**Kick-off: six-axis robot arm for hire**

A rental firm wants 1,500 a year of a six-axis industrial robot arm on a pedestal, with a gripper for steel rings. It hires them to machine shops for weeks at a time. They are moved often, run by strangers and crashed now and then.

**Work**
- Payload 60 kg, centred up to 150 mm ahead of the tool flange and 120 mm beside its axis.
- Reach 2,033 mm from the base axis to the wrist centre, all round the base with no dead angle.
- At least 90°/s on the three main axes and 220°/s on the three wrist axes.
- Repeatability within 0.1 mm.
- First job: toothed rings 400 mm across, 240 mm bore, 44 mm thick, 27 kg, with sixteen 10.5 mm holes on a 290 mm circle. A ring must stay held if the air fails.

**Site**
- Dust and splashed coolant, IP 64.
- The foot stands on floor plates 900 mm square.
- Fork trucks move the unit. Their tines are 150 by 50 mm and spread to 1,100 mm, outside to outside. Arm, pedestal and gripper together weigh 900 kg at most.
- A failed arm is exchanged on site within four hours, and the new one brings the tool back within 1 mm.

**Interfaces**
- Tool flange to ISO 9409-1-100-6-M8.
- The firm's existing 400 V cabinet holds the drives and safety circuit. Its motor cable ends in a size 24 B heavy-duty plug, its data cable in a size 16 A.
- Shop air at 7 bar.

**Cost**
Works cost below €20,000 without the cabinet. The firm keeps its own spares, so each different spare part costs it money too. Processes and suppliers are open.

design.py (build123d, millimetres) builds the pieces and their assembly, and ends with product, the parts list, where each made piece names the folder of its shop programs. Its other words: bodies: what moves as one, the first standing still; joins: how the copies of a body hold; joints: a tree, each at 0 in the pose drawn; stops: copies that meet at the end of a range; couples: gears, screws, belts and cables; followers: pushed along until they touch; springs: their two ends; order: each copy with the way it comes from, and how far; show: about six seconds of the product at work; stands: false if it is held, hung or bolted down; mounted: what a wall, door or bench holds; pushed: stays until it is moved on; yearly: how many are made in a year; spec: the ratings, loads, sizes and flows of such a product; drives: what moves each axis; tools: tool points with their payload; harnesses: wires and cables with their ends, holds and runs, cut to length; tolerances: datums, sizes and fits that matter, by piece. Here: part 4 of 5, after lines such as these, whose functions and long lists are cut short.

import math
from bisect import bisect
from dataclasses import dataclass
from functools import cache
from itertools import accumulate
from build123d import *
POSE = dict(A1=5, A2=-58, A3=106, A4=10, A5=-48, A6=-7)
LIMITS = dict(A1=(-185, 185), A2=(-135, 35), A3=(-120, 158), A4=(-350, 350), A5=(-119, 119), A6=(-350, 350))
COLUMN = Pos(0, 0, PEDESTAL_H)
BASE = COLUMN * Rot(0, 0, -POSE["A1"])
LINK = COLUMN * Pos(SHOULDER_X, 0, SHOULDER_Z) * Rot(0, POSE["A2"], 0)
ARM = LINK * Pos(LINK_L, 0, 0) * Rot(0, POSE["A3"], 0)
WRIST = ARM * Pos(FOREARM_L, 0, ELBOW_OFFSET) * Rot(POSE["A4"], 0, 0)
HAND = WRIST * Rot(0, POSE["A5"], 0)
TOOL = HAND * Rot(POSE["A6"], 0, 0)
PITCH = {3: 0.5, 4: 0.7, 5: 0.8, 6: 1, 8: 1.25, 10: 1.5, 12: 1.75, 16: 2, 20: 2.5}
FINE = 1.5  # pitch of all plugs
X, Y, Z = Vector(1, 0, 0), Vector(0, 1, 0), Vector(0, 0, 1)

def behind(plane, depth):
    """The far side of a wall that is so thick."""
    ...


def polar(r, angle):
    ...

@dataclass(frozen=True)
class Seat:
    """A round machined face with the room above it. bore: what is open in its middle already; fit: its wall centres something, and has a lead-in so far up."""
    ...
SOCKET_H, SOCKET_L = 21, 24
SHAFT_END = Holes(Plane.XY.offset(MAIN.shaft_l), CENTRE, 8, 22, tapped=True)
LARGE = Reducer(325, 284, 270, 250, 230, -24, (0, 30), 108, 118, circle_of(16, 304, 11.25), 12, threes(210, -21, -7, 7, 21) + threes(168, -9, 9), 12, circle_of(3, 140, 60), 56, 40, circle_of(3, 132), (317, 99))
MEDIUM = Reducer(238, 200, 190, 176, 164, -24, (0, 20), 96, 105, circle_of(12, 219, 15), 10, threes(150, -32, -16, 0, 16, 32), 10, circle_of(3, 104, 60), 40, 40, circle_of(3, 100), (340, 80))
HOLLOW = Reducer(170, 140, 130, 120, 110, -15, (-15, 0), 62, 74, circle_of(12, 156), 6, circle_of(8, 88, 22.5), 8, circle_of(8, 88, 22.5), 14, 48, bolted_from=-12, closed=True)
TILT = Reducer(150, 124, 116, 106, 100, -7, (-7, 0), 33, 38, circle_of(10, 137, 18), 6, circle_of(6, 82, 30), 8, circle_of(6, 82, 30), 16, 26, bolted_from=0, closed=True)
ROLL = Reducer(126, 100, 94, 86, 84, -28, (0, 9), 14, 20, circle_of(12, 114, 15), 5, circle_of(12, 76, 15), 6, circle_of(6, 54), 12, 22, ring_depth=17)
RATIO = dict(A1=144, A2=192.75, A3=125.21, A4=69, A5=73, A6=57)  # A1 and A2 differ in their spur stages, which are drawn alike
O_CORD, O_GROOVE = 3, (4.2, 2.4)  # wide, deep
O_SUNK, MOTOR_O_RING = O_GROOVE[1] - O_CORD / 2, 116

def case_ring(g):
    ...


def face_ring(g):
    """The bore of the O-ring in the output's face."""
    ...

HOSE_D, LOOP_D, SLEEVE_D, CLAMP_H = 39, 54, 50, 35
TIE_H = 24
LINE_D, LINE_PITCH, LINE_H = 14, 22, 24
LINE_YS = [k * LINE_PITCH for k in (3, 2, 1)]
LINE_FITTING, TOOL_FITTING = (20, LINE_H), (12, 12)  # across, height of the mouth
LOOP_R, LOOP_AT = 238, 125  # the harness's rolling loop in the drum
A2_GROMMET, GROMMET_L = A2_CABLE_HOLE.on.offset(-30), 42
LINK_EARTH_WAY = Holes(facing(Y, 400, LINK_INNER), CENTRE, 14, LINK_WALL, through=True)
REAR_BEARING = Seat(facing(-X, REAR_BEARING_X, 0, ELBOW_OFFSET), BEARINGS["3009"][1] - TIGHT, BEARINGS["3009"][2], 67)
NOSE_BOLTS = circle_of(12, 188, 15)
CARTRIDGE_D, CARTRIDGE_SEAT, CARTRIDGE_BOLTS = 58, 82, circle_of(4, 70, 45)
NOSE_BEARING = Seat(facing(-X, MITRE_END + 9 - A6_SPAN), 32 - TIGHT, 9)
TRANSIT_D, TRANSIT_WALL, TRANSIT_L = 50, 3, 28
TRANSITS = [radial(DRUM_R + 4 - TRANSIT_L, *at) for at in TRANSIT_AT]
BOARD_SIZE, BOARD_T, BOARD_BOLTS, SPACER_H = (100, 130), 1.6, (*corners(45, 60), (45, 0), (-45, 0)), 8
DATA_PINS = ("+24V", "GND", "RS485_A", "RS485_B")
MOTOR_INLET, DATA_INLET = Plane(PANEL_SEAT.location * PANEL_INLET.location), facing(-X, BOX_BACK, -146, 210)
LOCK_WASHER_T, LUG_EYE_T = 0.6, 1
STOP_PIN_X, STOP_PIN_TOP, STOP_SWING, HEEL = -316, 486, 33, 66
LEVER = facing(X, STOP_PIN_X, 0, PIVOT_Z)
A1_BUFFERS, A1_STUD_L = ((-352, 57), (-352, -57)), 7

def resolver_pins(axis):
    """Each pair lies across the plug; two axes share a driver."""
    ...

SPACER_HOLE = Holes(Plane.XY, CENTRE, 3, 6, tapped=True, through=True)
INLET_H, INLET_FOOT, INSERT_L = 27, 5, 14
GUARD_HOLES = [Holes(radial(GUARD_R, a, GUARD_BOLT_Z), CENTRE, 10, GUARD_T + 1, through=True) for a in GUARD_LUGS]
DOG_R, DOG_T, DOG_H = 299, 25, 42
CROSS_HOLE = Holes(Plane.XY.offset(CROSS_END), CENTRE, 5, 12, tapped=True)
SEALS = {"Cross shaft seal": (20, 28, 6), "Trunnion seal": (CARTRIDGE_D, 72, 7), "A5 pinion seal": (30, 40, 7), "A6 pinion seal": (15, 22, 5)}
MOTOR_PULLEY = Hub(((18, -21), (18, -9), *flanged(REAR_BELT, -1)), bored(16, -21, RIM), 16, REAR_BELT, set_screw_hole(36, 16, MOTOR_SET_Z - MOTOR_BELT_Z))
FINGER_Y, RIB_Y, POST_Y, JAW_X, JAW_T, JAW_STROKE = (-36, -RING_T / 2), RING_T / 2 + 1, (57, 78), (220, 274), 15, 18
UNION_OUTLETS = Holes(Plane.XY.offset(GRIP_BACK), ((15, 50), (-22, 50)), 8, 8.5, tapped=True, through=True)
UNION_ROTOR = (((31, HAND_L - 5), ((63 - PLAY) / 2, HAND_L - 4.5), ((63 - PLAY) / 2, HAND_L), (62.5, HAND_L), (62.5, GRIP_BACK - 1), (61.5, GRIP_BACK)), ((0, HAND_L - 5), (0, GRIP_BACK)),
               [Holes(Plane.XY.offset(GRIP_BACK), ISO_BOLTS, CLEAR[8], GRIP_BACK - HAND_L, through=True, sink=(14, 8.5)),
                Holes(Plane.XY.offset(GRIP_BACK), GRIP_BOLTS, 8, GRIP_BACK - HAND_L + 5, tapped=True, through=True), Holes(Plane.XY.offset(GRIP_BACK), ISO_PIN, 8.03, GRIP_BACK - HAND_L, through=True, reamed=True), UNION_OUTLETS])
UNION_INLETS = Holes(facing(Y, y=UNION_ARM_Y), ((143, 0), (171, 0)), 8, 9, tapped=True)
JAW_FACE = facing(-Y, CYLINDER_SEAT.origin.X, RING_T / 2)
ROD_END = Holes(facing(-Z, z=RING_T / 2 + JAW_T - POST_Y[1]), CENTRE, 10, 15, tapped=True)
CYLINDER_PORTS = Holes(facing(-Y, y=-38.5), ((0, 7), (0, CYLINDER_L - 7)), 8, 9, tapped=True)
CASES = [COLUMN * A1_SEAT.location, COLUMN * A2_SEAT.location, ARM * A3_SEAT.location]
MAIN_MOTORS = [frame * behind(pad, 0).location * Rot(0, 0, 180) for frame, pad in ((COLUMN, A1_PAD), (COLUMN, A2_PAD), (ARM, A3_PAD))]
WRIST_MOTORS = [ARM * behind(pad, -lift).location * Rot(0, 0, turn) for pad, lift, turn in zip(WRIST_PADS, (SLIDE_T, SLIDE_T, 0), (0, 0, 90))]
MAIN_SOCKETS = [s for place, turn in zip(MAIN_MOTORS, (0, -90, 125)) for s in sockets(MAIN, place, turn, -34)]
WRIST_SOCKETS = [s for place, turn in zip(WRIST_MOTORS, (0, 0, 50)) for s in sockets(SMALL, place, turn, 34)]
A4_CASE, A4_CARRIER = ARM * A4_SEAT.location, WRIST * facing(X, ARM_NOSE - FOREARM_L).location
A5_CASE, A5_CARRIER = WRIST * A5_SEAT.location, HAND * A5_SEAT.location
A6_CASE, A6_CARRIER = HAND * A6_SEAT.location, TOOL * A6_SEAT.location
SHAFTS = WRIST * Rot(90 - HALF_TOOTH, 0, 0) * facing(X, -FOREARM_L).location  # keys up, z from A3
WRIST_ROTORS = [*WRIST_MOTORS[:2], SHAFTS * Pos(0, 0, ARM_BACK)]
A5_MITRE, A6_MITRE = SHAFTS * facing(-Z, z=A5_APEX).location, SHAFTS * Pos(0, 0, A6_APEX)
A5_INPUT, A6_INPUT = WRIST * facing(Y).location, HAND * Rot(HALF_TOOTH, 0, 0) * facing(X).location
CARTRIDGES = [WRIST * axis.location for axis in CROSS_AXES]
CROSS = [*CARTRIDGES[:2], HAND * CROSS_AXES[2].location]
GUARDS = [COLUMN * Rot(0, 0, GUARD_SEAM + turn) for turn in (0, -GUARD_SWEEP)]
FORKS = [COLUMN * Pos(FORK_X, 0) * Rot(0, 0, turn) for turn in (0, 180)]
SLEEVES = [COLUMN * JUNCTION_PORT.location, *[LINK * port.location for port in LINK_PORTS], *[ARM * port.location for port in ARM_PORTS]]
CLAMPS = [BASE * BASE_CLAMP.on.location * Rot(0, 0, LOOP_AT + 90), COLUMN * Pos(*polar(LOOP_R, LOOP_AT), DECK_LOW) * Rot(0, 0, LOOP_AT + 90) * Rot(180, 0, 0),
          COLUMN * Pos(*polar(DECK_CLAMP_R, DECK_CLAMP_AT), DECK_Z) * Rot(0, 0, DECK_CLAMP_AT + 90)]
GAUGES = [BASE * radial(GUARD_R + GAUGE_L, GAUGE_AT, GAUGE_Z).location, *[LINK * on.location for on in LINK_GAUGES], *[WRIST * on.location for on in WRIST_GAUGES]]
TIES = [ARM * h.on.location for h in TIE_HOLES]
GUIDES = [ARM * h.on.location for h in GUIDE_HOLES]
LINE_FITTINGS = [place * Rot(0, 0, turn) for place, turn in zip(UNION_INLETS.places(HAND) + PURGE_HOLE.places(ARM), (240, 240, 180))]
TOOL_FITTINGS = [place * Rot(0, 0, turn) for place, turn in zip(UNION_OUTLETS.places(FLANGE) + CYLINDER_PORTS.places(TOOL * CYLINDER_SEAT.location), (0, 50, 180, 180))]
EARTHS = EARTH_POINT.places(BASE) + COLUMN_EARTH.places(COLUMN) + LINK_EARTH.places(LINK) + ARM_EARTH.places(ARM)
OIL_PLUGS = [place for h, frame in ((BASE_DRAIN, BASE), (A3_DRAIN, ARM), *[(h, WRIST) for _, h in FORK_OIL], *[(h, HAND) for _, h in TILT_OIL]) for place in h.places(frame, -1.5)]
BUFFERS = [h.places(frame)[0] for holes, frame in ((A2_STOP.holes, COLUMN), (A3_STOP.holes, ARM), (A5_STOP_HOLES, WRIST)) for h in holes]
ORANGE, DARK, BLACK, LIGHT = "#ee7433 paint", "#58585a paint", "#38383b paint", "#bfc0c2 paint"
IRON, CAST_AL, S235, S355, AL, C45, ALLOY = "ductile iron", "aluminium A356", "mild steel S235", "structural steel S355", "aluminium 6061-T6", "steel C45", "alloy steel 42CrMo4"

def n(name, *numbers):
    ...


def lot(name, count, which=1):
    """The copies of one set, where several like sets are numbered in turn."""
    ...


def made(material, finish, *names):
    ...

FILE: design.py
def bought(what, *names, **more):
    return {name: dict(bought=what, **more) for name in names}


def stud(d, length, start=0, fine=0):
    return [{"male": True, "d": d, "pitch": fine or PITCH[d], "from": [0, 0, -start], "to": [0, 0, -start - length]}]


def unit(name, what, finishes, threads, **grams):
    return {f"{name} {part.replace('_', ' ')}": dict(bought=what, grams=g, finish=finishes.get(part, "steel"), **({"threads": threads[part].threads()} if part in threads else {})) for part, g in grams.items()}


MOTOR_LOOK = dict(housing="#48484b paint", stator="copper", socket="nickel", resolver="copper", seal="black plastic")
SEAL_LOOK = dict.fromkeys(("seal", "rear_seal", "input_seal"), "black plastic")
REDUCER_LOOK = dict(case=ORANGE, **SEAL_LOOK)
CYLINDER = "compact air cylinder, bore 63, stroke 20, 7 bar, double-acting, with a spring that holds the rod out with 200 N"
TUBES = {"A4": "A4 drive tube", "A5": "A5 drive tube", "A6": "A6 drive shaft"}
pieces = {
    **made(IRON, ORANGE, "Pedestal", "Base frame", "Column"),
    **made(CAST_AL, ORANGE, "Link arm", "Arm housing", "Wrist fork", "Tilting housing", "A5 belt cover", "A6 belt cover"),
    **made(S235, DARK, "Drum", "Drum lug", "Box wall", "Box floor", "Inlet panel", "Transit sleeve", "Gauge lug", "Guard half"),
    **made(S355, DARK, "Box top", "Stop cheek", "Stop wing"),
    **made(ALLOY, DARK, "Stop lever"),
    **made(S235, ORANGE, "Deck", "Guard lug"),
    **made(S235, DARK, "Notch bar"),
    **made(S355, ORANGE, "Stop dog", "A2 clamp ring", "A3 clamp ring"),
    **made(S235, BLACK, "Pocket plate", "Pocket strut", "Fork pocket"),
    **made(S235, "zinc steel", "Pulley flange", "A4 motor slide", "A5 motor slide"),
    **made("aluminium 5052-H32", LIGHT, "Junction box"),
    **made(AL, "#dcdde0 paint", "Box lid"),
    **made(AL, ORANGE, "A4 housing"),
    **made("aluminium 6063-T6", ORANGE, "Gripper finger"),
    **made(C45, "steel", "A4 pulley", "A5 pulley", "Coupling", "Bearing shield", "Bearing cartridge"),
    **made(S355, "steel", *TUBES.values()),
    **made("case-hardening steel 16MnCr5", "steel", *[f"{axis} shaft end" for axis in TUBES]),
    **made(ALLOY, "steel", "Cross shaft", "A6 pinion shaft", "Spline sleeve", "Mitre gear", "Hollow mitre gear"),
    **made(ALLOY, "blackened steel", "Tool flange", "Gripper jaw"),
    **made("rubber NBR", "black rubber", "A5 gasket", "A6 gasket", "Lid gasket", "Panel gasket"),
    **made("FR4", "green plastic", "Resolver board"),
    **unit("Main motor", "AC servo motor 174 mm, 400 V, 5 kW, 3300 rpm, 28 N m and 15 A at standstill, with shaft oil seal, resolver, thermal sensor and 24 V holding brake 36 N m", MOTOR_LOOK, dict(rotor=SHAFT_END),
           housing=5600, stator=8600, rotor=6200, bearing=300, seal=15, brake=2300, resolver=250, socket=90),
    **unit("Wrist motor", "AC servo motor 108 mm, 400 V, 1.5 kW, 3300 rpm, 5 N m, with resolver, thermal sensor and 24 V holding brake 7 N m", MOTOR_LOOK, {},
           housing=1900, stator=2400, rotor=1400, bearing=100, brake=650, resolver=130, socket=90),
    **unit("Main reducer", "two-stage cycloidal reducer RV-500N, 4900 N m, with main bearings for 11000 N m", REDUCER_LOOK, dict(carrier=LARGE.out_holes),
           case=15000, carrier=21000, bearing=2200, disc=4500, crank=1200, seal=250, input=950),
    **unit("A3 reducer", "two-stage cycloidal reducer RV-160N, 1600 N m, with main bearings for 4000 N m", REDUCER_LOOK, dict(carrier=MEDIUM.out_holes),
           case=6000, carrier=8600, bearing=900, disc=1600, crank=750, seal=120, input=950),
    **unit("A4 reducer", "hollow-shaft cycloidal reducer 170 mm, 69:1, 410 N m, with main bearings for 1600 N m, sealed, splined input", SEAL_LOOK, {},
           case=2400, carrier=2700, bearing=330, disc=550, seal=40, rear_seal=60, input_seal=15, input=900),
    **unit("A5 reducer", "cycloidal reducer 150 mm, 73:1, 270 N m, with main bearings for 1100 N m, sealed", REDUCER_LOOK, dict(input=CROSS_HOLE),
           case=1150, carrier=1700, bearing=150, disc=330, seal=25, rear_seal=30, input_seal=6, input=200),
    **unit("A6 reducer", "cycloidal reducer 126 mm, 57:1, 140 N m, with main bearings for 740 N m", REDUCER_LOOK, dict(carrier=ROLL.out_holes),
           case=720, carrier=1200, bearing=80, disc=250, seal=20, input=330),
    **bought("ISO4762 M20x50", "Foot screw"),
    **bought("ISO4762 M12x50", "Main case screw", "Main output screw", finish=ORANGE),
    **bought("ISO4762 M12x55", "A2 output screw", finish=ORANGE),
    **bought("ISO4762 M12x40", "Main motor screw with sealant"),
    **bought("ISO4762 M10x40", "A3 case screw"),
    **bought("ISO4762 M10x50", "A3 output screw", finish=ORANGE),
    **bought("ISO4762 M8x100", "A4 output screw"),
    **bought("ISO4762 M8x90", "Cylinder screw"),
    **bought("ISO4762 M8x50", "A5 output screw"),
    **bought("ISO4762 M8x40", "Pinion screw with thread lock"),
    **bought("ISO4762 M8x35", "Deck screw"),
    **bought("ISO4762 M8x25", "A6 motor screw", "Gripper screw"),
    **bought("ISO4762 M8x20", "Drum screw", "Wrist motor screw"),
    **bought("ISO4762 M8x16", "Flange screw"),
    **bought("ISO4762 M6x25", "A4 case screw", "Slide screw"),
    **bought("ISO7089 M6", "Slide washer"),
    **bought("ISO4762 M6x25", "Wrist screw", finish=ORANGE),
    **bought("ISO4762 M6x20", "A5 case screw", "A6 output screw", "Union screw"),
    **bought("ISO4762 M5x30", "Cover screw", finish=ORANGE),
    **bought("ISO4762 M5x20", "A6 case screw"),
    **bought("ISO4762 M5x12", "Junction screw"),
    **bought("ISO4762 M5x10", "Arm earth screw"),
    **bought("ISO4762 M5x8", "Earth screw"),
    **bought("ISO4762 M5x16", "Cartridge screw"),
    **bought("ISO4762 M4x10", "Inlet screw"),
    **bought("ISO4762 M3x10", "Data inlet screw"),
    **bought("ISO4762 M3x6", "Board screw"),
    **bought("ISO7380 M5x16", "Lid screw"),
    **bought("ISO7380 M5x12", "Pulley screw with thread lock", "Panel screw"),
    **bought("ISO7380 M8x10", "Guard screw", finish=DARK),
    **bought("ISO7380 M8x20", "Wing screw with thread lock", finish=DARK),
    **bought("ISO7380 M10x20", "Jaw screw with thread lock"),
    **bought("ISO4017 M16x35", "Pocket bolt with thread lock"),
    **bought("ISO4026 M4x6", "Set screw with thread lock"),
    **bought("ISO2338 20x40", "Foot pin"),
    **bought("hardened and ground dowel pin 20 x 40, flat-sided", "Diamond pin", finish="steel", grams=85),
    **bought("toothed lock washer DIN 6798 A 5.3", "Earth lock washer", finish="zinc steel", grams=0.3),
    **bought("ISO7380 M8x35", "Roller screw with thread lock"),
    **bought("eccentric belt tension roller 60 x 18 on ball bearings, throw 5", "Tension eccentric", "Tension roller", finish="steel", grams=100),
    **bought("timing pulley 28-8M, one flange, bore 16 H7 with keyway", "Motor pulley", finish="steel", grams=520, threads=MOTOR_PULLEY.set_screw.threads()),
    **bought("timing pulley AT5, 32 teeth, for 16 mm, one flange, bore 15 H7 with keyway", "Wrist pulley", finish="steel", grams=270),
    **bought("taper plug DIN 906 M16x1.5 with sealant", "Oil plug", finish=ORANGE, grams=10, threads=stud(16, 8, fine=FINE)),
    **{name: dict(bought="rotary shaft seal DIN 3760 A {}x{}x{}".format(*size), finish="black rubber", material="rubber FKM", grams=size[1] // 4) for name, size in SEALS.items()},
    **bought("shim DIN 988 15x21", "Mitre shim", finish="steel", grams=0.7),
    **bought("shim DIN 988 30x42", "Pinion shim", finish="steel", grams=2.7),
    **bought("circlip DIN 471 30x1.5", "Pinion circlip", finish="blackened steel", material="spring steel", grams=3.3, flexible=True),
    **bought("circlip DIN 471 45x1.75", "Pulley circlip", finish="blackened steel", material="spring steel", grams=7.5, flexible=True),
    **bought(f"ORING {CARTRIDGE_D - 2 * O_GROOVE[1]:g}x{O_CORD}", "Cartridge O-ring", material="rubber FKM"),
    **bought("cable grommet 14 x 14 for 7", "Earth grommet", finish="black rubber", material="rubber NBR", grams=3),
    **bought("split EMC cable transit 50, IP 66, for six screened cables and two wires", "Motor cable transit", finish="black rubber", material="rubber EPDM", grams=90),
    **bought("split EMC cable transit 50, IP 66, for six screened cables", "Resolver cable transit", finish="black rubber", material="rubber EPDM", grams=110),
    **bought("breather and drain M12x1.5, IP 66", "Breather", finish="nickel", grams=18, threads=stud(12, 8, fine=FINE)),
    **bought(f"ORING {MOTOR_O_RING}x{O_CORD}", "Motor O-ring", material="rubber FKM"),
    **bought("split cable grommet 44 x 42 for 19", "Cable grommet", finish="black rubber", material="rubber NBR", grams=65),
    **bought("ISO2338 20x55", "Pivot pin"),
    **bought("ISO2338 12x55", "Guide pin"),
    **bought("ISO2338 12x32", "Deck pin"),
    **bought("ISO2338 12x24", "Drum pin"),
    **bought("hardened and ground dowel pin 10 x 30, flat-sided", "Case pin", finish="steel", grams=14),
    **bought("ISO2338 10x28", "Ring pin"),
    **bought("wrapped plain bush ISO 3547 12x14x15, PTFE lined", "Jaw bush", finish="steel", grams=4),
    **bought("ISO2338 8x20", "Flange pin"),
    **bought("parallel key DIN 6885 A 5x5x14", "Key", finish="steel", grams=3),
    **bought("wave spring washer for 52 mm bearings, 100 N", "Preload washer", finish="steel", material="spring steel", grams=2),  # drawn flat, at its fitted height
    **bought("wave spring washer DIN 137 B20", "Wave washer", finish="steel", material="spring steel", grams=8),  # drawn flat, at its fitted height
    **bought("hexagon spacer M3x8, male and female", "Board spacer", finish="brass", grams=2, threads=stud(3, 4, SPACER_H) + SPACER_HOLE.threads()),
    **bought("mastering gauge cartridge M8 with cap", "Gauge cartridge", finish=ORANGE, grams=22, threads=stud(8, 9)),
    **bought("screw plug DIN 908 M16x1.5 with bonded seal", "Screw plug", finish=ORANGE, grams=20, threads=stud(16, 10, fine=FINE)),
    **bought("screw plug DIN 908 M30x1.5 with bonded seal", "Belt port plug", finish=ORANGE, grams=75, threads=stud(30, 10, fine=FINE)),
    **{f"{number} {ring} ring": dict(bought=f"BEARING {number}") for number in ("6002", "6802") for ring in ("inner", "outer")},
    **unit("Sealed 6002", "sealed ball bearing 6002-2RS", {}, {}, inner_ring=10, outer_ring=20),
    **{f"{number} {ring} ring": dict(bought=what.format(number), finish="steel", grams=g)
       for what, number, *grams in (("sealed ball bearing {}-2RS", "6808", 13, 20), ("sealed ball bearing {}-2RS", "6811", 32, 52), ("double-row angular contact ball bearing {}-2RS", "3009", 135, 215),
                                    ("double-row angular contact ball bearing {}", "3206", 100, 190)) for ring, g in zip(("inner", "outer"), grams)},
    **{f"{name} {side} O-ring": dict(bought=f"ORING {bore(g):g}x{O_CORD}", material="rubber FKM")
       for name, g in (("Main", LARGE), ("A3", MEDIUM), ("A4", HOLLOW), ("A5", TILT), ("A6", ROLL)) for side, bore in (("case", case_ring), ("output", face_ring))},
    **bought("toothed belt HTD 480-8M-12, 8 mm pitch, carbon cord", "Rear belt", finish="black rubber", material="rubber CR", grams=30),
    **{name: dict(bought=f"toothed belt 16 AT5/{length}, 5 mm pitch, polyurethane, steel cord", finish="black rubber", material="TPU", grams=length // 18) for name, length in (("A5 belt", 670), ("A6 belt", 630))},
    **bought("rubber buffer 30x15 with M8 stud", "A1 buffer", finish="light grey plastic", grams=30, threads=stud(8, A1_STUD_L)),
    **bought("crash buffer 40x40 of hard polyurethane with M10 stud", "Stop buffer", finish="#e06a2c plastic", grams=95, threads=stud(10, 14)),
    **bought("heavy-duty socket Han-Modular 24 B, crimp contacts, 500 V: three modules of 3 x 40 A and 4 x 10 A for A1 to A3, three of 6 x 16 A", "Motor inlet", finish="#8d8e90 paint", grams=420),
    **bought("heavy-duty plug Han 24 B, hood with locking clip", "Plug hood", finish="#8d8e90 paint", grams=480),
    **bought("heavy-duty data socket Han 16 A with cap", "Data inlet", finish="#dcdde0 paint", grams=140),
    **bought("split grommet for conduit 39", "Hose sleeve", finish="#8d8e90 plastic", material="rubber NBR", grams=30),
    **bought("conduit clamp 54 with M8 stud", "Loop clamp", finish="black plastic", grams=40, threads=stud(8, 10)),
    **bought("push-in elbow fitting 14, M8", "Line fitting", finish="black plastic", grams=22, threads=stud(8, 8)),
    **bought("push-in elbow fitting 6, M8", "Tool fitting", finish="black plastic", grams=8, threads=stud(8, 8)),
    **bought("two-way rotary union for ISO 9409-1-100, 10 bar", "Union rotor", finish=BLACK, grams=900, threads=UNION_ROTOR[2][1].threads() + UNION_OUTLETS.threads()),
    **bought("two-way rotary union for ISO 9409-1-100, 10 bar", "Union stator", finish=BLACK, grams=130, threads=UNION_INLETS.threads()),
    **bought("spacer sleeve 6.4 x 12 x 3.5", "Union spacer", finish="zinc steel", grams=2),
    **bought("conduit clamp 39 with M8 stud", "Hose clamp", finish="black plastic", grams=35, threads=stud(8, 10)),
    **bought("cable tie mount with M8 stud", "Tie mount", finish="black plastic", grams=12, threads=stud(8, 10)),
    **bought("hose clamp 3 x 14 with M8 stud", "Line guide", finish="black plastic", grams=45, threads=stud(8, 10)),
    **bought(CYLINDER, "Cylinder barrel", finish="aluminium", grams=760, threads=CYLINDER_PORTS.threads()),
    **bought(CYLINDER, "Cylinder piston", finish="steel", grams=190, threads=ROD_END.threads()),
    **bought(CYLINDER, "Cylinder spring", finish="steel", material="spring steel", grams=55),
    **bought("toothed bearing ring 400 x 240 x 44, the work", "Work ring", finish="blackened steel", grams=27000, prop=True),
}


def motor(size, k):
    """All of a motor that stands still."""
    return [c for part in ("housing", "stator", "brake", "resolver", *["seal"] * (size == "Main")) for c in n(f"{size} motor {part}", k)] + lot(f"{size} motor bearing", 2, k) + lot(f"{size} motor socket", 2, k)


def case(name, k=1):
    return n(f"{name} reducer case", k) + n(f"{name} reducer seal", k) + (n(f"{name} reducer rear seal") if name in ("A4", "A5") else [])


def carrier(name, k=1):  # discs, cranks and bearings ride with the carrier without their own motion
    more = lot(f"{name} reducer crank", 3, k) if name in ("Main", "A3") else n(f"{name} reducer input seal") if name in ("A4", "A5") else []
    return n(f"{name} reducer carrier", k) + lot(f"{name} reducer bearing", 2, k) + lot(f"{name} reducer disc", 2, k) + more


def pulley(k):
    return n("Wrist pulley", k) + n("Pulley flange", k) + n("Pulley screw with thread lock", k) + n("Key", 5 + k)


def mitre(k):
    return n("Mitre gear", k) + n("Mitre shim", k) + n("Key", k) + n("Set screw with thread lock", k)


PINIONS = n("Main reducer input", 1, 2) + n("A3 reducer input")
CROSS_NAMES = ("A5 cross shaft", "A6 cross shaft", "A6 centre shaft")
bodies = {
    "base": n("Pedestal"),
    "column": n("Column") + n("Deck") + lot("Deck screw", 8) + lot("Deck pin", 2) + n("Stop dog") + n("Notch bar") + lot("Guard half", 2) + lot("Guard lug", 6) + lot("Guard screw", 6) + n("Junction box") + lot("Junction screw", 2)
    + lot("Pocket plate", 2) + lot("Pocket strut", 2) + lot("Fork pocket", 2) + lot("Pocket bolt with thread lock", 8) + lot("Stop buffer", 2) + n("Screw plug", 1, 2) + lot("Motor O-ring", 2) + n("Cable grommet")
    + n("Earth lock washer", 2) + n("Earth screw", 2) + case("Main", 1) + case("Main", 2) + lot("Case pin", 2)
    + lot("Main case O-ring", 2) + lot("Main case screw", 32) + motor("Main", 1) + motor("Main", 2) + lot("Main motor screw with sealant", 8) + n("Hose sleeve") + n("Loop clamp", 2) + n("Hose clamp"),
    "link arm": n("Link arm") + carrier("Main", 2) + carrier("A3") + n("Main output O-ring", 2) + n("A3 output O-ring") + n("A2 clamp ring") + lot("A2 output screw", 18) + n("A3 clamp ring") + lot("A3 output screw", 15)
    + n("Screw plug", 3, 4) + n("Hose sleeve", 2, 3) + n("Gauge cartridge", 2, 3) + n("Earth lock washer", 3) + n("Earth screw", 3) + n("Earth grommet"),
    "arm": n("Arm housing") + case("A3") + n("A3 case O-ring") + lot("A3 case screw", 12) + n("Case pin", 3) + motor("Main", 3) + lot("Main motor screw with sealant", 4, 3) + [c for k in (1, 2, 3) for c in motor("Wrist", k)]
    + lot("Wrist motor screw", 8) + lot("A6 motor screw", 4) + n("A4 motor slide") + n("A5 motor slide") + lot("Slide washer", 8) + lot("Slide screw", 8) + lot("Rear belt", 2) + lot("Belt port plug", 2)
    + n("3009 outer ring") + n("6808 outer ring", 2) + n("Bearing shield") + n("Preload washer") + n("A4 housing") + lot("Wrist screw", 12) + case("A4") + n("A4 case O-ring") + lot("A4 case screw", 12)
    + lot("Stop buffer", 2, 2) + n("Oil plug", 2) + n("Motor O-ring", 3) + n("Earth lock washer", 4) + n("Arm earth screw") + n("Hose sleeve", 4, 5) + lot("Tie mount", 2) + lot("Line guide", 2) + n("Line fitting", 3),
    "wrist": n("Wrist fork") + carrier("A4") + n("A4 output O-ring") + lot("A4 output screw", 8) + n("3206 outer ring") + lot("6002 outer ring", 4) + n("6811 inner ring") + n("Oil plug", 3, 4) + n("Gauge cartridge", 4, 5)
    + lot("Stop buffer", 2, 3) + lot("Bearing cartridge", 3) + lot("Sealed 6002 outer ring", 3) + lot("Cartridge O-ring", 3) + lot("Cross shaft seal", 3) + lot("Cartridge screw", 12)
    + [c for axis in ("A5", "A6") for part in ("belt", "gasket", "belt cover") for c in n(f"{axis} {part}")] + lot("Cover screw", 12) + case("A5") + n("A5 case O-ring") + lot("A5 case screw", 10)
    + lot("Tension eccentric", 2) + lot("Tension roller", 2) + lot("Roller screw with thread lock", 2),
    "hand": n("Tilting housing") + carrier("A5") + n("A5 output O-ring") + lot("A5 output screw", 6) + n("6811 outer ring") + n("Trunnion seal") + n("Oil plug", 5, 6) + case("A6") + n("A6 case O-ring") + lot("A6 case screw", 12)
    + n("Union stator") + n("Union spacer") + n("Union screw") + lot("Line fitting", 2),
    "flange": n("Tool flange") + carrier("A6") + n("A6 output O-ring") + lot("A6 output screw", 12) + n("Flange pin") + n("Union rotor") + lot("Flange screw", 6) + n("Gripper finger") + lot("Guide pin", 2) + lot("Gripper screw", 4)
    + n("Cylinder barrel") + n("Cylinder spring") + lot("Cylinder screw", 4) + lot("Tool fitting", 4) + n("Work ring"),  # the ring stays in the fork when the jaw opens
    "jaw": n("Cylinder piston") + n("Gripper jaw") + lot("Jaw bush", 2) + lot("Ring pin", 2) + n("Jaw screw with thread lock"),
    "trailing stop": n("Stop lever") + n("Stop wing") + lot("Wing screw with thread lock", 2),
    **{f"A{k} rotor": n("Main motor rotor", k) + [PINIONS[k - 1]] + n("Pinion screw with thread lock", k) for k in (1, 2, 3)},
    **{f"A{k + 3} rotor": n("Wrist motor rotor", k) + n("Motor pulley", k) + n("Set screw with thread lock", 5 + k) for k in (1, 2)},
    "A6 rotor": n("Wrist motor rotor", 3) + n("Coupling") + n("Set screw with thread lock", 8) + n("A6 drive shaft") + lot("A6 shaft end", 2) + n("Spline sleeve") + n("A6 pinion shaft") + mitre(5) + n("6002 inner ring", 4) + n("6802 inner ring"),
    "A4 tube": n("A4 drive tube") + lot("A4 shaft end", 2) + n("A4 pulley") + n("Pulley circlip") + n("A4 reducer input") + n("A5 pinion seal") + n("3009 inner ring") + n("6808 outer ring"),
    "A5 tube": n("A5 drive tube") + lot("A5 shaft end", 2) + n("A5 pulley") + lot("6808 inner ring", 2) + n("Hollow mitre gear") + n("Pinion shim") + n("3206 inner ring") + n("Pinion circlip") + n("6802 outer ring") + n("A6 pinion seal"),
    **{name: n("Cross shaft", k) + mitre(k) + pulley(k) + n("6002 inner ring", k) + n("Sealed 6002 inner ring", k) for k, name in enumerate(CROSS_NAMES, 1)},
    "A5 input": n("A5 reducer input") + pulley(4),
    "A6 input": n("A6 reducer input") + mitre(4),
}

pressed_in = {
    "Pedestal-1": n("Foot pin") + n("Diamond pin"), "Base frame-1": lot("Drum pin", 6), "Stop cheek-1": n("Pivot pin"), "Stop cheek-2": n("Pivot pin"),
    "Transit sleeve-1": n("Motor cable transit"), "Transit sleeve-2": n("Resolver cable transit"), "Junction box-1": n("Hose sleeve"),
    "Column-1": lot("Deck pin", 2) + lot("Case pin", 2) + n("Cable grommet"), "Link arm-1": n("Hose sleeve", 2, 3) + n("Earth grommet"),
    "Arm housing-1": n("Case pin", 3) + n("Hose sleeve", 4, 5) + n("3009 outer ring"), "A4 pulley-1": n("3009 inner ring") + n("6808 outer ring"), "A5 pulley-1": lot("6808 inner ring", 2),
    "A4 reducer input-1": n("A5 pinion seal"), "Hollow mitre gear-1": n("3206 inner ring") + n("6802 outer ring") + n("A6 pinion seal"), "A6 pinion shaft-1": n("6002 inner ring", 4) + n("6802 inner ring"),
    "Wrist fork-1": n("6002 outer ring", 4) + n("3206 outer ring"), "Tilting housing-1": n("6811 outer ring") + n("Trunnion seal"),
    **{f"Cross shaft-{k}": n("6002 inner ring", k) + n("Sealed 6002 inner ring", k) for k in (1, 2, 3)},
    **{f"Bearing cartridge-{k}": n("6002 outer ring", k) + n("Sealed 6002 outer ring", k) + n("Cross shaft seal", k) + n("6811 inner ring") * (k == 3) for k in (1, 2, 3)},
    "Tool flange-1": n("Flange pin"), "Gripper finger-1": lot("Guide pin", 2), "Gripper jaw-1": lot("Ring pin", 2) + lot("Jaw bush", 2),
}
joins = [
    *[["Drum-1", c, "weld"] for c in lot("Drum lug", 6) + lot("Transit sleeve", 2) + n("Box wall") + n("Box floor") + n("Box top")],  # MIG fillets, tight all round the box; the drum's lugs from above only
    ["Box wall-1", "Box floor-1", "weld"], *[["Box top-1", c, "weld"] for c in n("Box wall") + n("Gauge lug") + lot("Stop cheek", 2)],
    *[["Deck-1", c, "weld"] for c in lot("Guard lug", 6) + n("Stop dog") + n("Notch bar")],
    *[[f"Pocket strut-{k}", f"{other}-{k}", "weld"] for k in (1, 2) for other in ("Pocket plate", "Fork pocket")],
    *[[f"{name}-1", c, "weld"] for axis, name in TUBES.items() for c in lot(f"{axis} shaft end", 2)],
    *[[c, seat, "press"] for seat, parts in pressed_in.items() for c in parts], ["Plug hood-1", "Motor inlet-1", "clamp"],
    ["Pulley circlip-1", "A4 pulley-1", "snap"], ["Pinion circlip-1", "Hollow mitre gear-1", "snap"],
]


def way(frame, direction=Z):
    """A direction of that frame, in the product."""
    return (frame * Pos(direction)).position - frame.position


def spot(frame, *point):
    return (frame * Pos(*point)).position


def hinge(name, on, moves, frame, axis=Z, **more):
    if name in LIMITS:
        more["range"] = [limit - POSE[name] for limit in LIMITS[name]]
    return dict(name=name, type="hinge", on=on, moves=moves, at=frame.position, axis=way(frame, axis), **more)


joints = [
    hinge("A1", "base", "column", CASES[0], -Z), hinge("A2", "column", "link arm", CASES[1], -Z), hinge("A3", "link arm", "arm", CASES[2], -Z),
    hinge("A4", "arm", "wrist", A4_CASE), hinge("A5", "wrist", "hand", WRIST, Y), hinge("A6", "hand", "flange", A6_CASE),
    dict(name="grip", type="slide", on="flange", moves="jaw", at=spot(TOOL, JAW_FACE.origin), axis=way(TOOL, Y), range=[0, JAW_STROKE]),
    hinge("trailing stop", "base", "trailing stop", BASE * LEVER.location, range=[-STOP_SWING, STOP_SWING], holds_by=["Wave washer-1", "Stop lever-1"]),
    *[hinge(f"A{k} rotor", "column" if k < 3 else "arm", f"A{k} rotor", place) for k, place in enumerate(MAIN_MOTORS + WRIST_MOTORS[:2], 1)],
    # These shafts count their turns from the link that carries their mitre pair. In truth the A5 motor also makes one turn for each of A4, and the A6 motor one for each of A4 and A5
    hinge("A4 tube", "arm", "A4 tube", SHAFTS), hinge("A5 tube", "wrist", "A5 tube", SHAFTS), hinge("A6 rotor", "wrist", "A6 rotor", A6_MITRE),
    *[hinge(name, on, name, place) for name, on, place in zip(CROSS_NAMES, ("wrist", "wrist", "hand"), CARTRIDGES)],
    hinge("A5 input", "wrist", "A5 input", A5_INPUT), hinge("A6 input", "hand", "A6 input", A6_INPUT),
]


def geared(follows, drive, ratio, *between, **more):
    return dict(follows=follows, drive=drive, ratio=ratio, between=between, **more)


def belted(follows, drive, belt, *between):
    return dict(follows=follows, drive=drive, between=between, belt=belt)


couples = [
    geared("A1 rotor", "A1", RATIO["A1"], PINIONS[0], "Main reducer crank-1", unit=True),
    geared("A2 rotor", "A2", -RATIO["A2"], PINIONS[1], "Main reducer crank-4", unit=True),
    geared("A3 rotor", "A3", RATIO["A3"], PINIONS[2], "A3 reducer crank-1", unit=True),
    geared("A4 tube", "A4", -RATIO["A4"], "A4 reducer input-1", "A4 reducer carrier-1", unit=True),
    belted("A4 rotor", "A4 tube", "Rear belt-1", "Motor pulley-1", "A4 pulley-1"),
    geared("A5 input", "A5", -RATIO["A5"], "A5 reducer input-1", "A5 reducer carrier-1", unit=True),
    belted("A5 cross shaft", "A5 input", "A5 belt-1", "Wrist pulley-1", "Wrist pulley-4"),
    geared("A5 tube", "A5 cross shaft", 1, "Hollow mitre gear-1", "Mitre gear-1"),
    belted("A5 rotor", "A5 tube", "Rear belt-2", "Motor pulley-2", "A5 pulley-1"),
    geared("A6 input", "A6", -RATIO["A6"], "A6 reducer input-1", "A6 reducer carrier-1", unit=True),
    geared("A6 centre shaft", "A6 input", -1, "Mitre gear-3", "Mitre gear-4"),
    belted("A6 cross shaft", "A6 centre shaft", "A6 belt-1", "Wrist pulley-2", "Wrist pulley-3"),
    geared("A6 rotor", "A6 cross shaft", -1, "Mitre gear-5", "Mitre gear-2"),
]

drives = [
    *[dict(joint=f"A{k}", by=n("Main motor stator", k) + n("Main motor rotor", k), rated=rated, peak=peak, speed=speed, brake=True)
      for k, (rated, peak, speed) in enumerate(((3100, 6000, 128), (3900, 8000, 102), (1600, 3000, 128)), 1)],
    *[dict(joint=f"A{k + 3}", by=n("Wrist motor stator", k) + n("Wrist motor rotor", k), rated=rated, peak=peak, speed=speed, brake=True, **({"with": "A4"} if k > 1 else {}))  # the A6 motor turns with A5 too
      for k, (rated, peak, speed) in enumerate(((270, 600, 260), (260, 600, 245), (120, 280, 322)), 1)],
    dict(joint="grip", by=["Cylinder barrel-1", "Cylinder piston-1"], rated=1960, peak=2180, speed=50),
]


def put(what, frame=COLUMN, direction=Z, travel=300):
    return {"put": [what] if isinstance(what, str) else what, "from": way(frame, direction), "travel": travel}


def swung(what, frame, *moves):
    return {"put": what, "path": [way(frame, move) for move in moves]}


def laid(what):
    return {"put": [what], "in_place": "threaded"}


def group(name, first, *steps):
    return {"group": name, "steps": [{"put": [first] if isinstance(first, str) else first}, *steps]}


def mitre_on(k, frame, direction):
    """Key, gear and set screw onto a shaft."""
    return [put(n("Key", k), frame, X, 60), put(n("Mitre gear", k), frame, direction, 80), put(n("Set screw with thread lock", k), frame, X, 60)]


def pulley_on(k, frame):
    return [put(n("Key", 5 + k), frame, X, 90), *[put(c, frame, Z, 60) for c in pulley(k)[:3]]]


def o_rings_on(name, k, frame, side):
    return [put(n(f"{name} case O-ring", k), frame, side * Z, 150), put(n(f"{name} output O-ring", k), frame, Z, 30)]


def screwed_in(name, places, *numbers, travel=60):
    return [put(n(name, k), places[k - 1], Z, travel) for k in numbers]


def guard_screws(half):
    return [put(n("Guard screw", 3 * half + k), GUARDS[half] * h.on.location, Z, 200) for k, h in enumerate(GUARD_HOLES, 1)]


def rings(number, k=1):
    return n(f"{number} inner ring", k) + n(f"{number} outer ring", k)


MAINS = (("Main", 1), ("Main", 2), ("A3", 1))
order = [
    group("box top", "Box top-1", put(lot("Stop cheek", 2) + n("Gauge lug"), BASE, Z, 40)),
    group("drum", "Drum-1", put(lot("Drum lug", 6), BASE, -Z, 40), *[put(n("Transit sleeve", k), BASE * on.location, Z, 40) for k, on in enumerate(TRANSITS, 1)],
          put("Box wall-1", BASE, -X), put("Box floor-1", BASE, -X), put("@box top", BASE, Z, 100), put("Data inlet-1", BASE, -X, 60), put(lot("Data inlet screw", 4), BASE, -X, 140), put("Breather-1", BASE, -Z, 40)),
    group("panel", "Inlet panel-1", put("Motor inlet-1", BASE, -X, 60), put(lot("Inlet screw", 4), BASE, -X, 140)),
    group("deck", "Deck-1", put(lot("Guard lug", 6) + n("Stop dog") + n("Notch bar"), COLUMN, -Z, 60), put("Loop clamp-2", COLUMN, -Z, 180), put("Hose clamp-1", COLUMN, Z, 60), put("Guard half-1", COLUMN, -Z, 160), *guard_screws(0)),
    group("lever", "Stop lever-1", put("Stop wing-1", BASE, Z, 100), put(lot("Wing screw with thread lock", 2), BASE, Z, 120)),
    *[group(f"pocket {k}", f"Pocket plate-{k}", put(f"Pocket strut-{k}", f, -Y, 30), put(f"Fork pocket-{k}", f, -Y, 30)) for k, f in enumerate(FORKS, 1)],
    group("lid", "Box lid-1", *[put(c, BASE, Y, 40) for c in (lot("Board spacer", 6), "Resolver board-1", lot("Board screw", 6))]),
    *[group(f"A{k} reducer", case(*size) + carrier(*size), *o_rings_on(*size, place, -1)) for k, (size, place) in enumerate(zip(MAINS, CASES), 1)],
    *[group(f"A{k} motor", motor("Main", k) + n("Main motor rotor", k), put(n("Motor O-ring", k), place, Z, 100), put(PINIONS[k - 1], place, Z, 100), put(n("Pinion screw with thread lock", k), place, Z, 60)) for k, place in enumerate(MAIN_MOTORS, 1)],
    *[group(f"A{k + 3} motor", motor("Wrist", k) + n("Wrist motor rotor", k), put(hub, place, Z, 60), put(n("Set screw with thread lock", 5 + k), place, X, 90),
            *[put(f"A{k + 3} motor slide-1", ARM, X, 60), put(lot("Wrist motor screw", 4, k), ARM, -X)] * (k < 3))
      for k, (hub, place) in enumerate(zip(("Motor pulley-1", "Motor pulley-2", "Coupling-1"), WRIST_ROTORS), 1)],

    *[group(f"cross shaft {k}", f"Cross shaft-{k}", put(rings("6002", k), place, -Z, 40), put(n("Mitre shim", k), place, -Z, 40), *mitre_on(k, place, -Z)) for k, place in enumerate(CROSS, 1)],
    *[group(f"cartridge {k}", f"Bearing cartridge-{k}", put(n("Cartridge O-ring", k), place, -Z, 60), put(n("Cross shaft seal", k), place, Z, 30), put(f"@cross shaft {k}", place, -Z, 100), put(rings("Sealed 6002", k), place, Z, 50))
      for k, place in enumerate(CROSS, 1)],
    group("jaw", "Gripper jaw-1", put(lot("Ring pin", 2) + lot("Jaw bush", 2), TOOL, -Y, 40)),
    group("A6 pinion", "A6 pinion shaft-1", *mitre_on(5, SHAFTS, Z), put("Mitre shim-5", SHAFTS, Z, 30), put(rings("6002", 4), SHAFTS, Z, 30), put(rings("6802"), SHAFTS, -Z, 120)),
    group("pinions", "Hollow mitre gear-1", put("A6 pinion seal-1", SHAFTS, Z, 30), *[put(c, SHAFTS, -Z, 130) for c in ("Pinion shim-1", rings("3206"), "Pinion circlip-1")],
          put("@A6 pinion", SHAFTS, Z, 120)),  # a split sleeve round the shaft presses on the 6802's outer ring
    group("flange", "Tool flange-1", put("Flange pin-1", HAND, X, 60)),
    group("A4 gear", case("A4") + carrier("A4") + n("A4 reducer input"), put("A5 pinion seal-1", ARM, X, 30), *o_rings_on("A4", 1, A4_CASE, 1), put("A4 housing-1", ARM, X, 100), put(lot("A4 case screw", 12), ARM, -X, 80)),
    group("A5 gear", case("A5") + carrier("A5") + n("A5 reducer input"), *o_rings_on("A5", 1, A5_CASE, 1)),
    group("A6 gear", case("A6") + carrier("A6") + n("A6 reducer input"), *o_rings_on("A6", 1, A6_CASE, -1), put("Mitre shim-4", A6_INPUT, -Z, 40), *mitre_on(4, A6_INPUT, -Z)),
    group("hand", "Tilting housing-1", put(rings("6811"), HAND, -Y, 40), put("Trunnion seal-1", HAND, -Y, 40), put("@A6 gear", HAND, X, 150), put(lot("A6 case screw", 12), HAND, X, 60),
          put("@flange", HAND, X, 30), put(lot("A6 output screw", 12), HAND, X, 60), *screwed_in("Oil plug", OIL_PLUGS, 5, 6)),
    group("wrist", "Wrist fork-1", put("@pinions", ARM, -X, 200),  # the fork is warmed to 100 C, so that both outer rings slide home with no load on their balls
          put("Spline sleeve-1", ARM, -X, 200), put("@A4 gear", ARM, -X, 200), put(lot("A4 output screw", 8), ARM, -X, 200),
          *screwed_in("Stop buffer", BUFFERS, 5, 6), put("@hand", HAND, X, 250), put("@A5 gear", WRIST, Y, 100), put(lot("A5 case screw", 10) + lot("A5 output screw", 6), WRIST, Y, 100),
          *[step for k, place in enumerate(CARTRIDGES, 1) for step in (put(f"@cartridge {k}", place, Z, 120), put(lot("Cartridge screw", 4, k), place, Z, 60))],
          *[step for k, place in enumerate((*CROSS, A5_INPUT), 1) for step in pulley_on(k, place)], laid("A5 belt-1"), laid("A6 belt-1"),
          *screwed_in("Oil plug", OIL_PLUGS, 3, 4, travel=150), swung(["Gauge cartridge-4"], WRIST, X * 40, Z * 120), *screwed_in("Gauge cartridge", GAUGES, 5, travel=80),
          *[put(c, WRIST, side * Y, 60) for k, (axis, side) in enumerate((("A6", -1), ("A5", 1)), 1)
            for c in (n("Tension eccentric", k) + n("Tension roller", k), n("Roller screw with thread lock", k), f"{axis} gasket-1", f"{axis} belt cover-1", lot("Cover screw", 6, k))]),
    *[group(f"{axis} shaft", f"{name}-1", put(f"{axis} shaft end-1", ARM, -X, 30), put(f"{axis} shaft end-2", ARM, X, 30)) for axis, name in TUBES.items()],
    group("A5 pulley", "A5 pulley-1", put(rings("6808"), ARM, X, 20), put(rings("6808", 2), ARM, -X, 20)),
    group("pulleys", "A4 pulley-1", put(rings("3009"), ARM, X, 40), put("Pulley circlip-1", ARM, X, 20), put("@A5 pulley", ARM, -X, 40)),  # the A4 pulley is warmed to 100 C for the 6808's outer ring
    group("shield", "Bearing shield-1", put("Preload washer-1", ARM, X, 20)),
    group("arm", "Arm housing-1", *screwed_in("Stop buffer", BUFFERS, 3, 4, travel=300), put("Case pin-3", ARM, -Y, 80), put("@A3 reducer", ARM, -Y, 80), put(lot("A3 case screw", 12) + ["Hose sleeve-4"], ARM, -Y, 160),
          put(["Hose sleeve-5", "Tie mount-1"], ARM, Y, 160), put(lot("Line guide", 2) + ["Tie mount-2", "Line fitting-3"], ARM, Z, 120), *screwed_in("Oil plug", OIL_PLUGS, 2),
          put("@pulleys", ARM, -X, 200), laid("Rear belt-1"), laid("Rear belt-2"), put("@shield", ARM, -X, 60),
          *[put(c, ARM, -X) for k in (1, 2) for c in (f"@A{k + 3} motor", lot("Slide washer", 4, k), lot("Slide screw", 4, k))], put("@A6 motor", ARM, -X), put(lot("A6 motor screw", 4), ARM, -X),
          put("Belt port plug-1", ARM, Z, 120), put("Belt port plug-2", ARM, Y, 200)),
    group("column", "Column-1", put(n("Case pin") + lot("Deck pin", 2), COLUMN, -Z, 60), put("@A1 reducer", COLUMN, -Z, 80), put(lot("Main case screw", 16), COLUMN, -Z, 160), put("@deck", COLUMN, -Z), put(lot("Deck screw", 8), COLUMN, -Z, 200)),
    group("tower", "Base frame-1", *screwed_in("Oil plug", OIL_PLUGS, 1, travel=240), put(n("Loop clamp") + lot("Drum pin", 6), BASE, Z, 400), put("@drum", BASE, Z, 400), put(lot("Drum screw", 6), BASE, Z, 400),
          put("@column", COLUMN, Z, 200), put(lot("Main output screw", 18), BASE, -Z, 450)),

    {"put": ["Pedestal-1"]}, put(n("Foot pin") + n("Diamond pin"), BASE, Z, 50), put("@tower", BASE, Z, 60), *[swung(lot("Foot screw", 2, k + 1), BASE * Rot(0, 0, 120 * k), Z * 90, X * 200) for k in range(3)],
    put("Screw plug-1", COLUMN, Z, 400), put("@A1 motor", COLUMN, Z, 500), put(lot("Main motor screw with sealant", 4), COLUMN, Z, 400),
    *[{"put": n("Stop buffer", k), "path": [way(BUFFERS[k - 1], Z * 20), way(COLUMN, -Y * 250)]} for k in (1, 2)], put("Case pin-2", COLUMN, -Y), put("@A2 reducer", COLUMN, -Y), put(lot("Main case screw", 16, 2), COLUMN, -Y),
    put(["Screw plug-2", "Cable grommet-1"], COLUMN, Y, 400), put("@A2 motor", COLUMN, Y, 450), put(lot("Main motor screw with sealant", 4, 2), COLUMN, Y, 400),

    put("Link arm-1", COLUMN, -Y), put("A2 clamp ring-1", COLUMN, -Y), put(lot("A2 output screw", 18) + n("Screw plug", 3, 4), COLUMN, -Y),
    *[put(c, LINK, Y, 500) for c in (["Earth grommet-1", "Earth lock washer-3"], "Earth screw-3")],
    put("@arm", COLUMN, Y, 600), put("A3 clamp ring-1", COLUMN, -Y), put(lot("A3 output screw", 15), COLUMN, -Y), put("@A3 motor", COLUMN, Y, 450), put(lot("Main motor screw with sealant", 4, 3), COLUMN, Y, 400),
    swung(["Hose sleeve-2"], LINK, -X * 60, -Y * 200), swung(["Hose sleeve-3"], LINK, X * 60, -Y * 200),
    *[put(c, ARM, X, 700) for c in ("@A6 shaft", "@A5 shaft", "@A4 shaft")], put("@wrist", ARM, X, 100), *[swung(n("Wrist screw", k), A4_CASE, Z * 50, Vector(at) * 2) for k, at in enumerate(NOSE_BOLTS, 1)],
    put("Earth lock washer-2", COLUMN, Z, 400), put("Earth screw-2", COLUMN, Z, 400), *[swung([c], ARM, -X * 30, Z * 120) for c in ("Earth lock washer-4", "Arm earth screw-1")],
    put("Junction box-1", COLUMN, -X), put(lot("Junction screw", 2), COLUMN, Z, 400), put("Hose sleeve-1", COLUMN, -Y),
    put("Motor cable transit-1", BASE * TRANSITS[0].location, Z, 150), {"put": ["Resolver cable transit-1"], "path": [way(BASE * TRANSITS[1].location, Z * 50), way(BASE, Z * 90), way(BASE, -X * 120)]},
    put("Earth lock washer-1", BASE, -Y, 450), put("Panel gasket-1", BASE, -X), put("Earth screw-1", BASE, -Y, 450), put("@panel", BASE, -X), put(lot("Panel screw", 6), BASE, -X),
    put("Lid gasket-1", BASE, -Y), put("@lid", BASE, -Y), put(lot("Lid screw", 4), BASE, -Y),
    swung(["Guard half-2"], GUARDS[1], Y * 20, -Z * (DOG_H + 3), Y * 400), *guard_screws(1),
    put("@lever", BASE, Y, 400), put("Wave washer-1", BASE, Y, 400), put("Pivot pin-1", BASE, -X, 200),
    *[swung(n("A1 buffer", k), BASE, Z * 12, Vector(-200, side * 100)) for k, side in ((1, 1), (2, -1))], put("Plug hood-1", BASE, -X, 80),
    *screwed_in("Gauge cartridge", GAUGES, 1, 2, 3, travel=150),
    *[put(c, f, -Y, travel) for k, f in enumerate(FORKS, 1) for c, travel in ((f"@pocket {k}", 200), (lot("Pocket bolt with thread lock", 4, k), 60))],
    put("Union spacer-1", HAND, Y, 80), put(["Union rotor-1", "Union stator-1"], HAND, X, 100), put(lot("Flange screw", 6) + lot("Tool fitting", 2), TOOL, X, 40), put(n("Union screw") + lot("Line fitting", 2), HAND, Y, 80),
    put("Gripper finger-1", TOOL, X, 40), put(lot("Gripper screw", 4), TOOL, X, 140), put("@jaw", TOOL, -Z, 150), put(lot("Guide pin", 2), TOOL, Y, 120),
    put(["Cylinder barrel-1", "Cylinder piston-1", "Cylinder spring-1"], TOOL, Y, 120), put(lot("Cylinder screw", 4), TOOL, Y, 120), put(lot("Tool fitting", 2, 2), TOOL, Z, 60),
    swung(["Jaw screw with thread lock-1"], TOOL, -Y * 30, X * 80), {"put": ["Work ring-1"], "path": [way(TOOL, X * 120)], "aside": {c: way(TOOL, Y * JAW_STROKE) for c in bodies["jaw"]}},
]

# ---------------------------------------------------------------- wiring
# The cabinet, with the drives, fuses and stop circuit, is left out; its two cables plug in at the base.
# Motors: one servo drive for each, 400 V three-phase, at the rated torque 14.4, 13.6 and 8.6 A (A1 to A3, 28 A at the peak, on 40 A contacts) and 3.2 A at most (A4 to A6, on 16 A contacts), by the motor inlet and a screened cable of its own.
# Brakes: 24 V from each drive's brake output, 1.1 A and 0.6 A, in the motor's cable. The cabinet's stop circuit cuts drives and brake supply, and the brakes close.
# Earth: connector box, column, link arm and arm each have a conductor. Every screen is clamped all round in the EMC transit of the box and in the shell of its M23 plug;
# the resolver cables' drain wires go on to the board's screen net, which its screws earth.
# Board: 24 V, 0.3 A and RS-485 by the data inlet; it makes 9 V for the resolvers' excitation and 3.3 V.
# The cable set is finished and tested on the bench. Its M23 plugs pass the walls before the split sleeves close; its crimp contacts pass the transit, and click into the inlet while the panel is off.
# Resolver and temperature sensor of each motor: one screened cable of four twisted pairs and a drain wire to the board, J2 to J7.
def place(frame, point, word, direction, **more):
    return {"at": spot(frame, *point), word: way(frame, Vector(direction).normalized()), **more}


def via(frame, *points):
    return [spot(frame, *point) for point in points]


def conduit(*run, bore=29):
    return {"via": list(run), "cover": f"conduit {bore}"}


def sleeved(*run):
    return {"via": list(run), "cover": "braid"}


AXES = range(1, 7)
SOCKET_NAMES = lot("Main motor socket", 6) + lot("Wrist motor socket", 6)
MOTOR_ENDS = [f"{kind}{k}" for k in AXES for kind in ("power", "signal")]
POWER_CORES = (("U", "black"), ("V", "brown"), ("PE", "green-yellow"), ("BRAKE+", "red 0.5 mm2"), ("BRAKE-", "blue 0.5 mm2"), ("W", "grey"))
POWER_SIZES = [(4, 12.5, 14.4, 1.1), (4, 12.5, 13.6, 1.1), (2.5, 10.5, 8.6, 1.1), *[(0.75, 7.8, 3.2, 0.6)] * 3]  # mm2, across, amps of a phase and of the brake
SIGNAL_COLOURS = ("white", "green", "grey", "blue", "black", "brown", "yellow", "pink", "red")


def power_cable(k):
    size, d, phase, brake = POWER_SIZES[k - 1]
    cores = [["PE" if net == "PE" else f"A{k} {net}", str(6 * (k - 1) + pin), str(pin), colour, 0 if net == "PE" else brake if "BRAKE" in net else phase] for pin, (net, colour) in enumerate(POWER_CORES, 1)]
    return {"kind": f"6x{size} screened robot cable 600 V", "d": d, "from": "inlet", "to": f"power{k}", "cores": cores}


def signal_cable(k):
    cores = [[net, str(pin), str(pin), colour, 0.05] for pin, (net, colour) in enumerate(zip(resolver_pins(k), SIGNAL_COLOURS), 1)]
    return {"kind": "9x0.14 screened robot cable", "from": f"board{k}", "to": f"signal{k}", "cores": cores}


ROLLING_LOOP = [(*polar(LOOP_R - inward, a), z) for inward, a, z in ((5, 80, 75), (20, 30, 80), (35, -15, 140), (40, -32, 265), (35, -15, 395), (20, 30, 455), (5, 80, 460))]
cable_set = {
    "name": "Cable set", "after": "Earth screw-1",
    "ends": {"inlet": place(BASE * behind(MOTOR_INLET, INSERT_L).location, (0, 0, 0), "out", Z, on="Motor inlet-1", by="spring", row=Z, pitch=2.8),
             **{f"earth{k}": place(frame, (0, 0, LOCK_WASHER_T), "out", out, on=name, by="ring M5") for k, (frame, out, name) in enumerate(zip(EARTHS, (Y, -X, -X, X), lot("Earth screw", 3) + n("Arm earth screw")), 1)},
             **{f"board{k}": dict(board="Resolver board-1", ref=f"J{k + 1}", keyed="axis number on the housing") for k in AXES},
             **{end: place(socket, (SOCKET_L, 0, SOCKET_H), "out", X, on=name, by="M23 6" if "power" in end else "M23 12", keyed="by the length of its branch")
                for end, name, socket in zip(MOTOR_ENDS, SOCKET_NAMES, MAIN_SOCKETS + WRIST_SOCKETS)}},
    "holds": {**{f"clamp{k}": place(frame, (0, 0, CLAMP_H), "along", X, by=name) for k, (frame, name) in enumerate(zip(CLAMPS, lot("Loop clamp", 2) + n("Hose clamp")), 1)},
              **{f"sleeve{k}": place(frame, (0, 0, 0), "along", Z, by=f"Hose sleeve-{k}") for k, frame in enumerate(SLEEVES, 1)},
              **{f"tie{k}": place(frame, (0, 0, TIE_H + r), "along", X, tie=f"Tie mount-{k}") for k, (frame, r) in enumerate(zip(TIES, (10.5, 6.5)), 1)},
              **{f"transit{k}": place(BASE * on.location, (0, 0, TRANSIT_L / 2), "along", Z, by=f"{name} cable transit-1", after="Panel screw-1") for k, (on, name) in enumerate(zip(TRANSITS, ("Motor", "Resolver")), 1)},
              "signals": place(BASE, (-342, -50, 170), "along", (0, 1, -0.3)), "foot": place(BASE, (-187, 128, 108), "along", (0.1, 0.75, -0.65)),
              "link": place(LINK, (300, -305, 0), "along", X), "earth way": place(LINK * LINK_EARTH_WAY.on.location, (0, 0, -7), "along", Z, by="Earth grommet-1"),
              "column": place(COLUMN, (-245, 45, 503), "along", (-0.1, -1, 0.5)), "shoulder": place(COLUMN * A2_GROMMET.location, (0, 0, -GROMMET_L / 2), "along", Z, by="Cable grommet-1"),
              "elbow": place(ARM, (205, 195, 92), "along", (-0.8, 0.55, 0.25))},
    "runs": [*[[f"board{k}", length, "signals"] for k, length in zip(AXES, (120, 120, 120, 125, 135, 150))], ["signals", 120, "transit2"], sleeved("transit2", 172, "foot"),
             ["inlet", 100, "transit1"], sleeved("transit1", 228, "foot"), ["earth1", 140, "inlet"], sleeved("foot", 95, "clamp1"),
             conduit("clamp1", 1400, *via(BASE, *ROLLING_LOOP), "clamp2", bore=40), sleeved("clamp2", 205, "column"), sleeved("column", 155, "sleeve1"),
             *[["column", length, *via(COLUMN, (-215, -35, 565), (-150, -60, 632)), end] for end, length in (("power1", 320), ("signal1", 355))],
             sleeved("column", 890, *via(COLUMN, (-215, -45, 548), (-130, -155, 550), (40, -190, 570), (170, -60, 620), (160, 90, 655)), "shoulder"),
             *[["shoulder", length, *via(COLUMN, (175, 285, 635), (235, 270, 630)), end] for end, length in (("power2", 470), ("signal2", 335))],
             conduit("sleeve1", 400, *via(COLUMN, (*polar(288, 235), 536)), "clamp3"),
             conduit("clamp3", 640, *via(COLUMN, (170, -300, 560), (290, -335, 700), (360, -325, 830)), "sleeve2"),
             sleeved("sleeve2", 185, "link", 460, "sleeve3"), ["link", 180, "earth way", 75, "earth3"],
             conduit("sleeve3", 900, *via(LINK, (872, -320, -45), (960, -335, -130), (940, -320, -230), (870, -250, -262)), "sleeve4"), conduit("sleeve4", 209, "sleeve5"),
             sleeved("sleeve5", 105, "elbow"), *[["elbow", length, *via(ARM, (60, 250, 135), (-60, 275, 150)), end] for end, length in (("power3", 395), ("signal3", 420))], sleeved("elbow", 255, *via(ARM, (115, 175, 160)), "tie1"),
             *[["tie1", length, *via(ARM, (-110, 175, 228)), end] for end, length in (("power4", 280), ("signal4", 335))],
             *[["tie1", length, *via(ARM, (-75, 105, 140), (-100, 100, 75), (-180, 85, 30)), end] for end, length in (("power5", 365), ("signal5", 405))],
             sleeved("tie1", 165, "tie2"), ["tie2", 185, "power6"], ["tie2", 210, "signal6"],
             ["column", 370, *via(COLUMN, (-215, -40, 565), (-140, -85, 625), (-60, -120, 645)), "earth2"], ["tie2", 155, "earth4"]],
    "wires": [["PE", a, b, "4 mm2 green-yellow flex"] for a, b in (("inlet.37", "earth1.1"), ("inlet.38", "earth2.1"), ("earth2.1", "earth3.1"), ("earth3.1", "earth4.1"))],
    "cables": [cable(k) for k in AXES for cable in (power_cable, signal_cable)],
}
data_lead = {
    "name": "Data lead", "after": "Earth screw-1",
    "ends": {"inlet": place(BASE * behind(DATA_INLET, INSERT_L).location, (0, 0, 0), "out", Z, on="Data inlet-1", by="spring", row=Z, pitch=5), "board": dict(board="Resolver board-1", ref="J1")},
    "runs": [{"via": ["inlet", 128, *via(BASE, (-325, -125, 195)), "board"], "cover": "twisted"}],
    "wires": [[net, f"inlet.{pin}", f"board.{pin}", f"AWG24 {colour}", 0.3 if pin < 3 else 0.03] for pin, (net, colour) in enumerate(zip(DATA_PINS, ("red", "black", "white", "green")), 1)],
}


def fitting(name, places, size, k):
    return place(places[k], (size[1] + 6, 0, size[1]), "out", X, on=f"{name} fitting-{k + 1}", by="fitting")


FROM_CELL = ((-1250, 480), (-900, 480))
ARCHES = [((-570, 855), (-380, 1190), (-170, 1530), (55, 2005), (250, 2250), (460, 2350), (685, 2305)),
          ((-560, 770), (-370, 1110), (-160, 1510), (70, 1955), (265, 2210), (515, 2330), (700, 2275)),
          ((-555, 735), (-360, 1045), (-150, 1435), (80, 1880), (275, 2190), (475, 2310), (660, 2275))]
WRIST_LOOPS = [((410, 80, 335), (580, 140, 475), (725, 250, 515), (850, 355, 505), (920, 350, 430), (885, 260, 370), (845, 160, 345)),
               ((425, 55, 335), (630, 100, 470), (815, 220, 550), (935, 320, 525), (975, 325, 440), (925, 250, 385), (870, 155, 365))]


def supply_line(k):
    """An air line from the cell's valves over the arm's back: two close and open the gripper, the third purges the arm."""
    y = LINE_YS[k]
    holds = {f"guide{i}": place(frame, (0, y, LINE_H), "along", X, by=f"Line guide-{i}") for i, frame in enumerate(GUIDES[:2 if k < 2 else 1], 1)}
    wrist_loop = [465, "guide2", 1250, *via(ARM, *WRIST_LOOPS[k])] if k < 2 else [285]  # long enough for the whole range of A4
    return {"name": f"Air line {k + 1}", "holds": holds,
            "ends": {"cell": dict(by="open", at=(-1500, 720 + y, 450), out=(0.8, -0.36, 0.9)), "tool": fitting("Line", LINE_FITTINGS, LINE_FITTING, k)},
            "runs": [["cell", (4200, 4230, 4200)[k], *[(x, y + 0.45 * max(0, 100 - x), z) for x, z in (*FROM_CELL, *ARCHES[k])], "guide1", *wrist_loop, "tool"]],  # it sags by the slack for A1 to A3
            "cables": [{"kind": "black PU hose 14x11", "d": LINE_D, "from": "cell", "to": "tool"}]}


def tool_hose(k):
    return {"name": f"Gripper hose {k + 1}", "ends": {"union": fitting("Tool", TOOL_FITTINGS, TOOL_FITTING, k), "cylinder": fitting("Tool", TOOL_FITTINGS, TOOL_FITTING, k + 2)},
            "runs": [["union", (70, 200)[k], "cylinder"]], "cables": [{"kind": "black PU hose 6x4", "d": 6, "from": "union", "to": "cylinder"}]}


def bores(*faces):
    """Seats that centre something: H7 for bearings and cartridges, which are drawn tight where they are pressed, H8 for the spigots of motors and reducers."""
    return [{"at": s.on.from_local_coords((s.d / 2, 0, (s.fit or s.height) - 2)), "size": "H8" if s.d > 90 else "H7"} for s in faces if isinstance(s, Seat) and (s.fit or s in (NOSE_BEARING, REAR_BEARING))]


def pins(*rows):
    """Dowel holes that are reamed in one set-up with the bore that they clock."""
    return [{"at": h.on.from_local_coords((u, v, -5)), "d": h.d, "size": "H7", "position": 0.1} for h in rows for u, v in h.at]


def fits(*rounds):
    """Round faces of a turned piece: radius, level, fit on the size as drawn."""
    return [{"at": (0, r, z), "size": size, "ra": 0.8} for r, z, size in rounds]
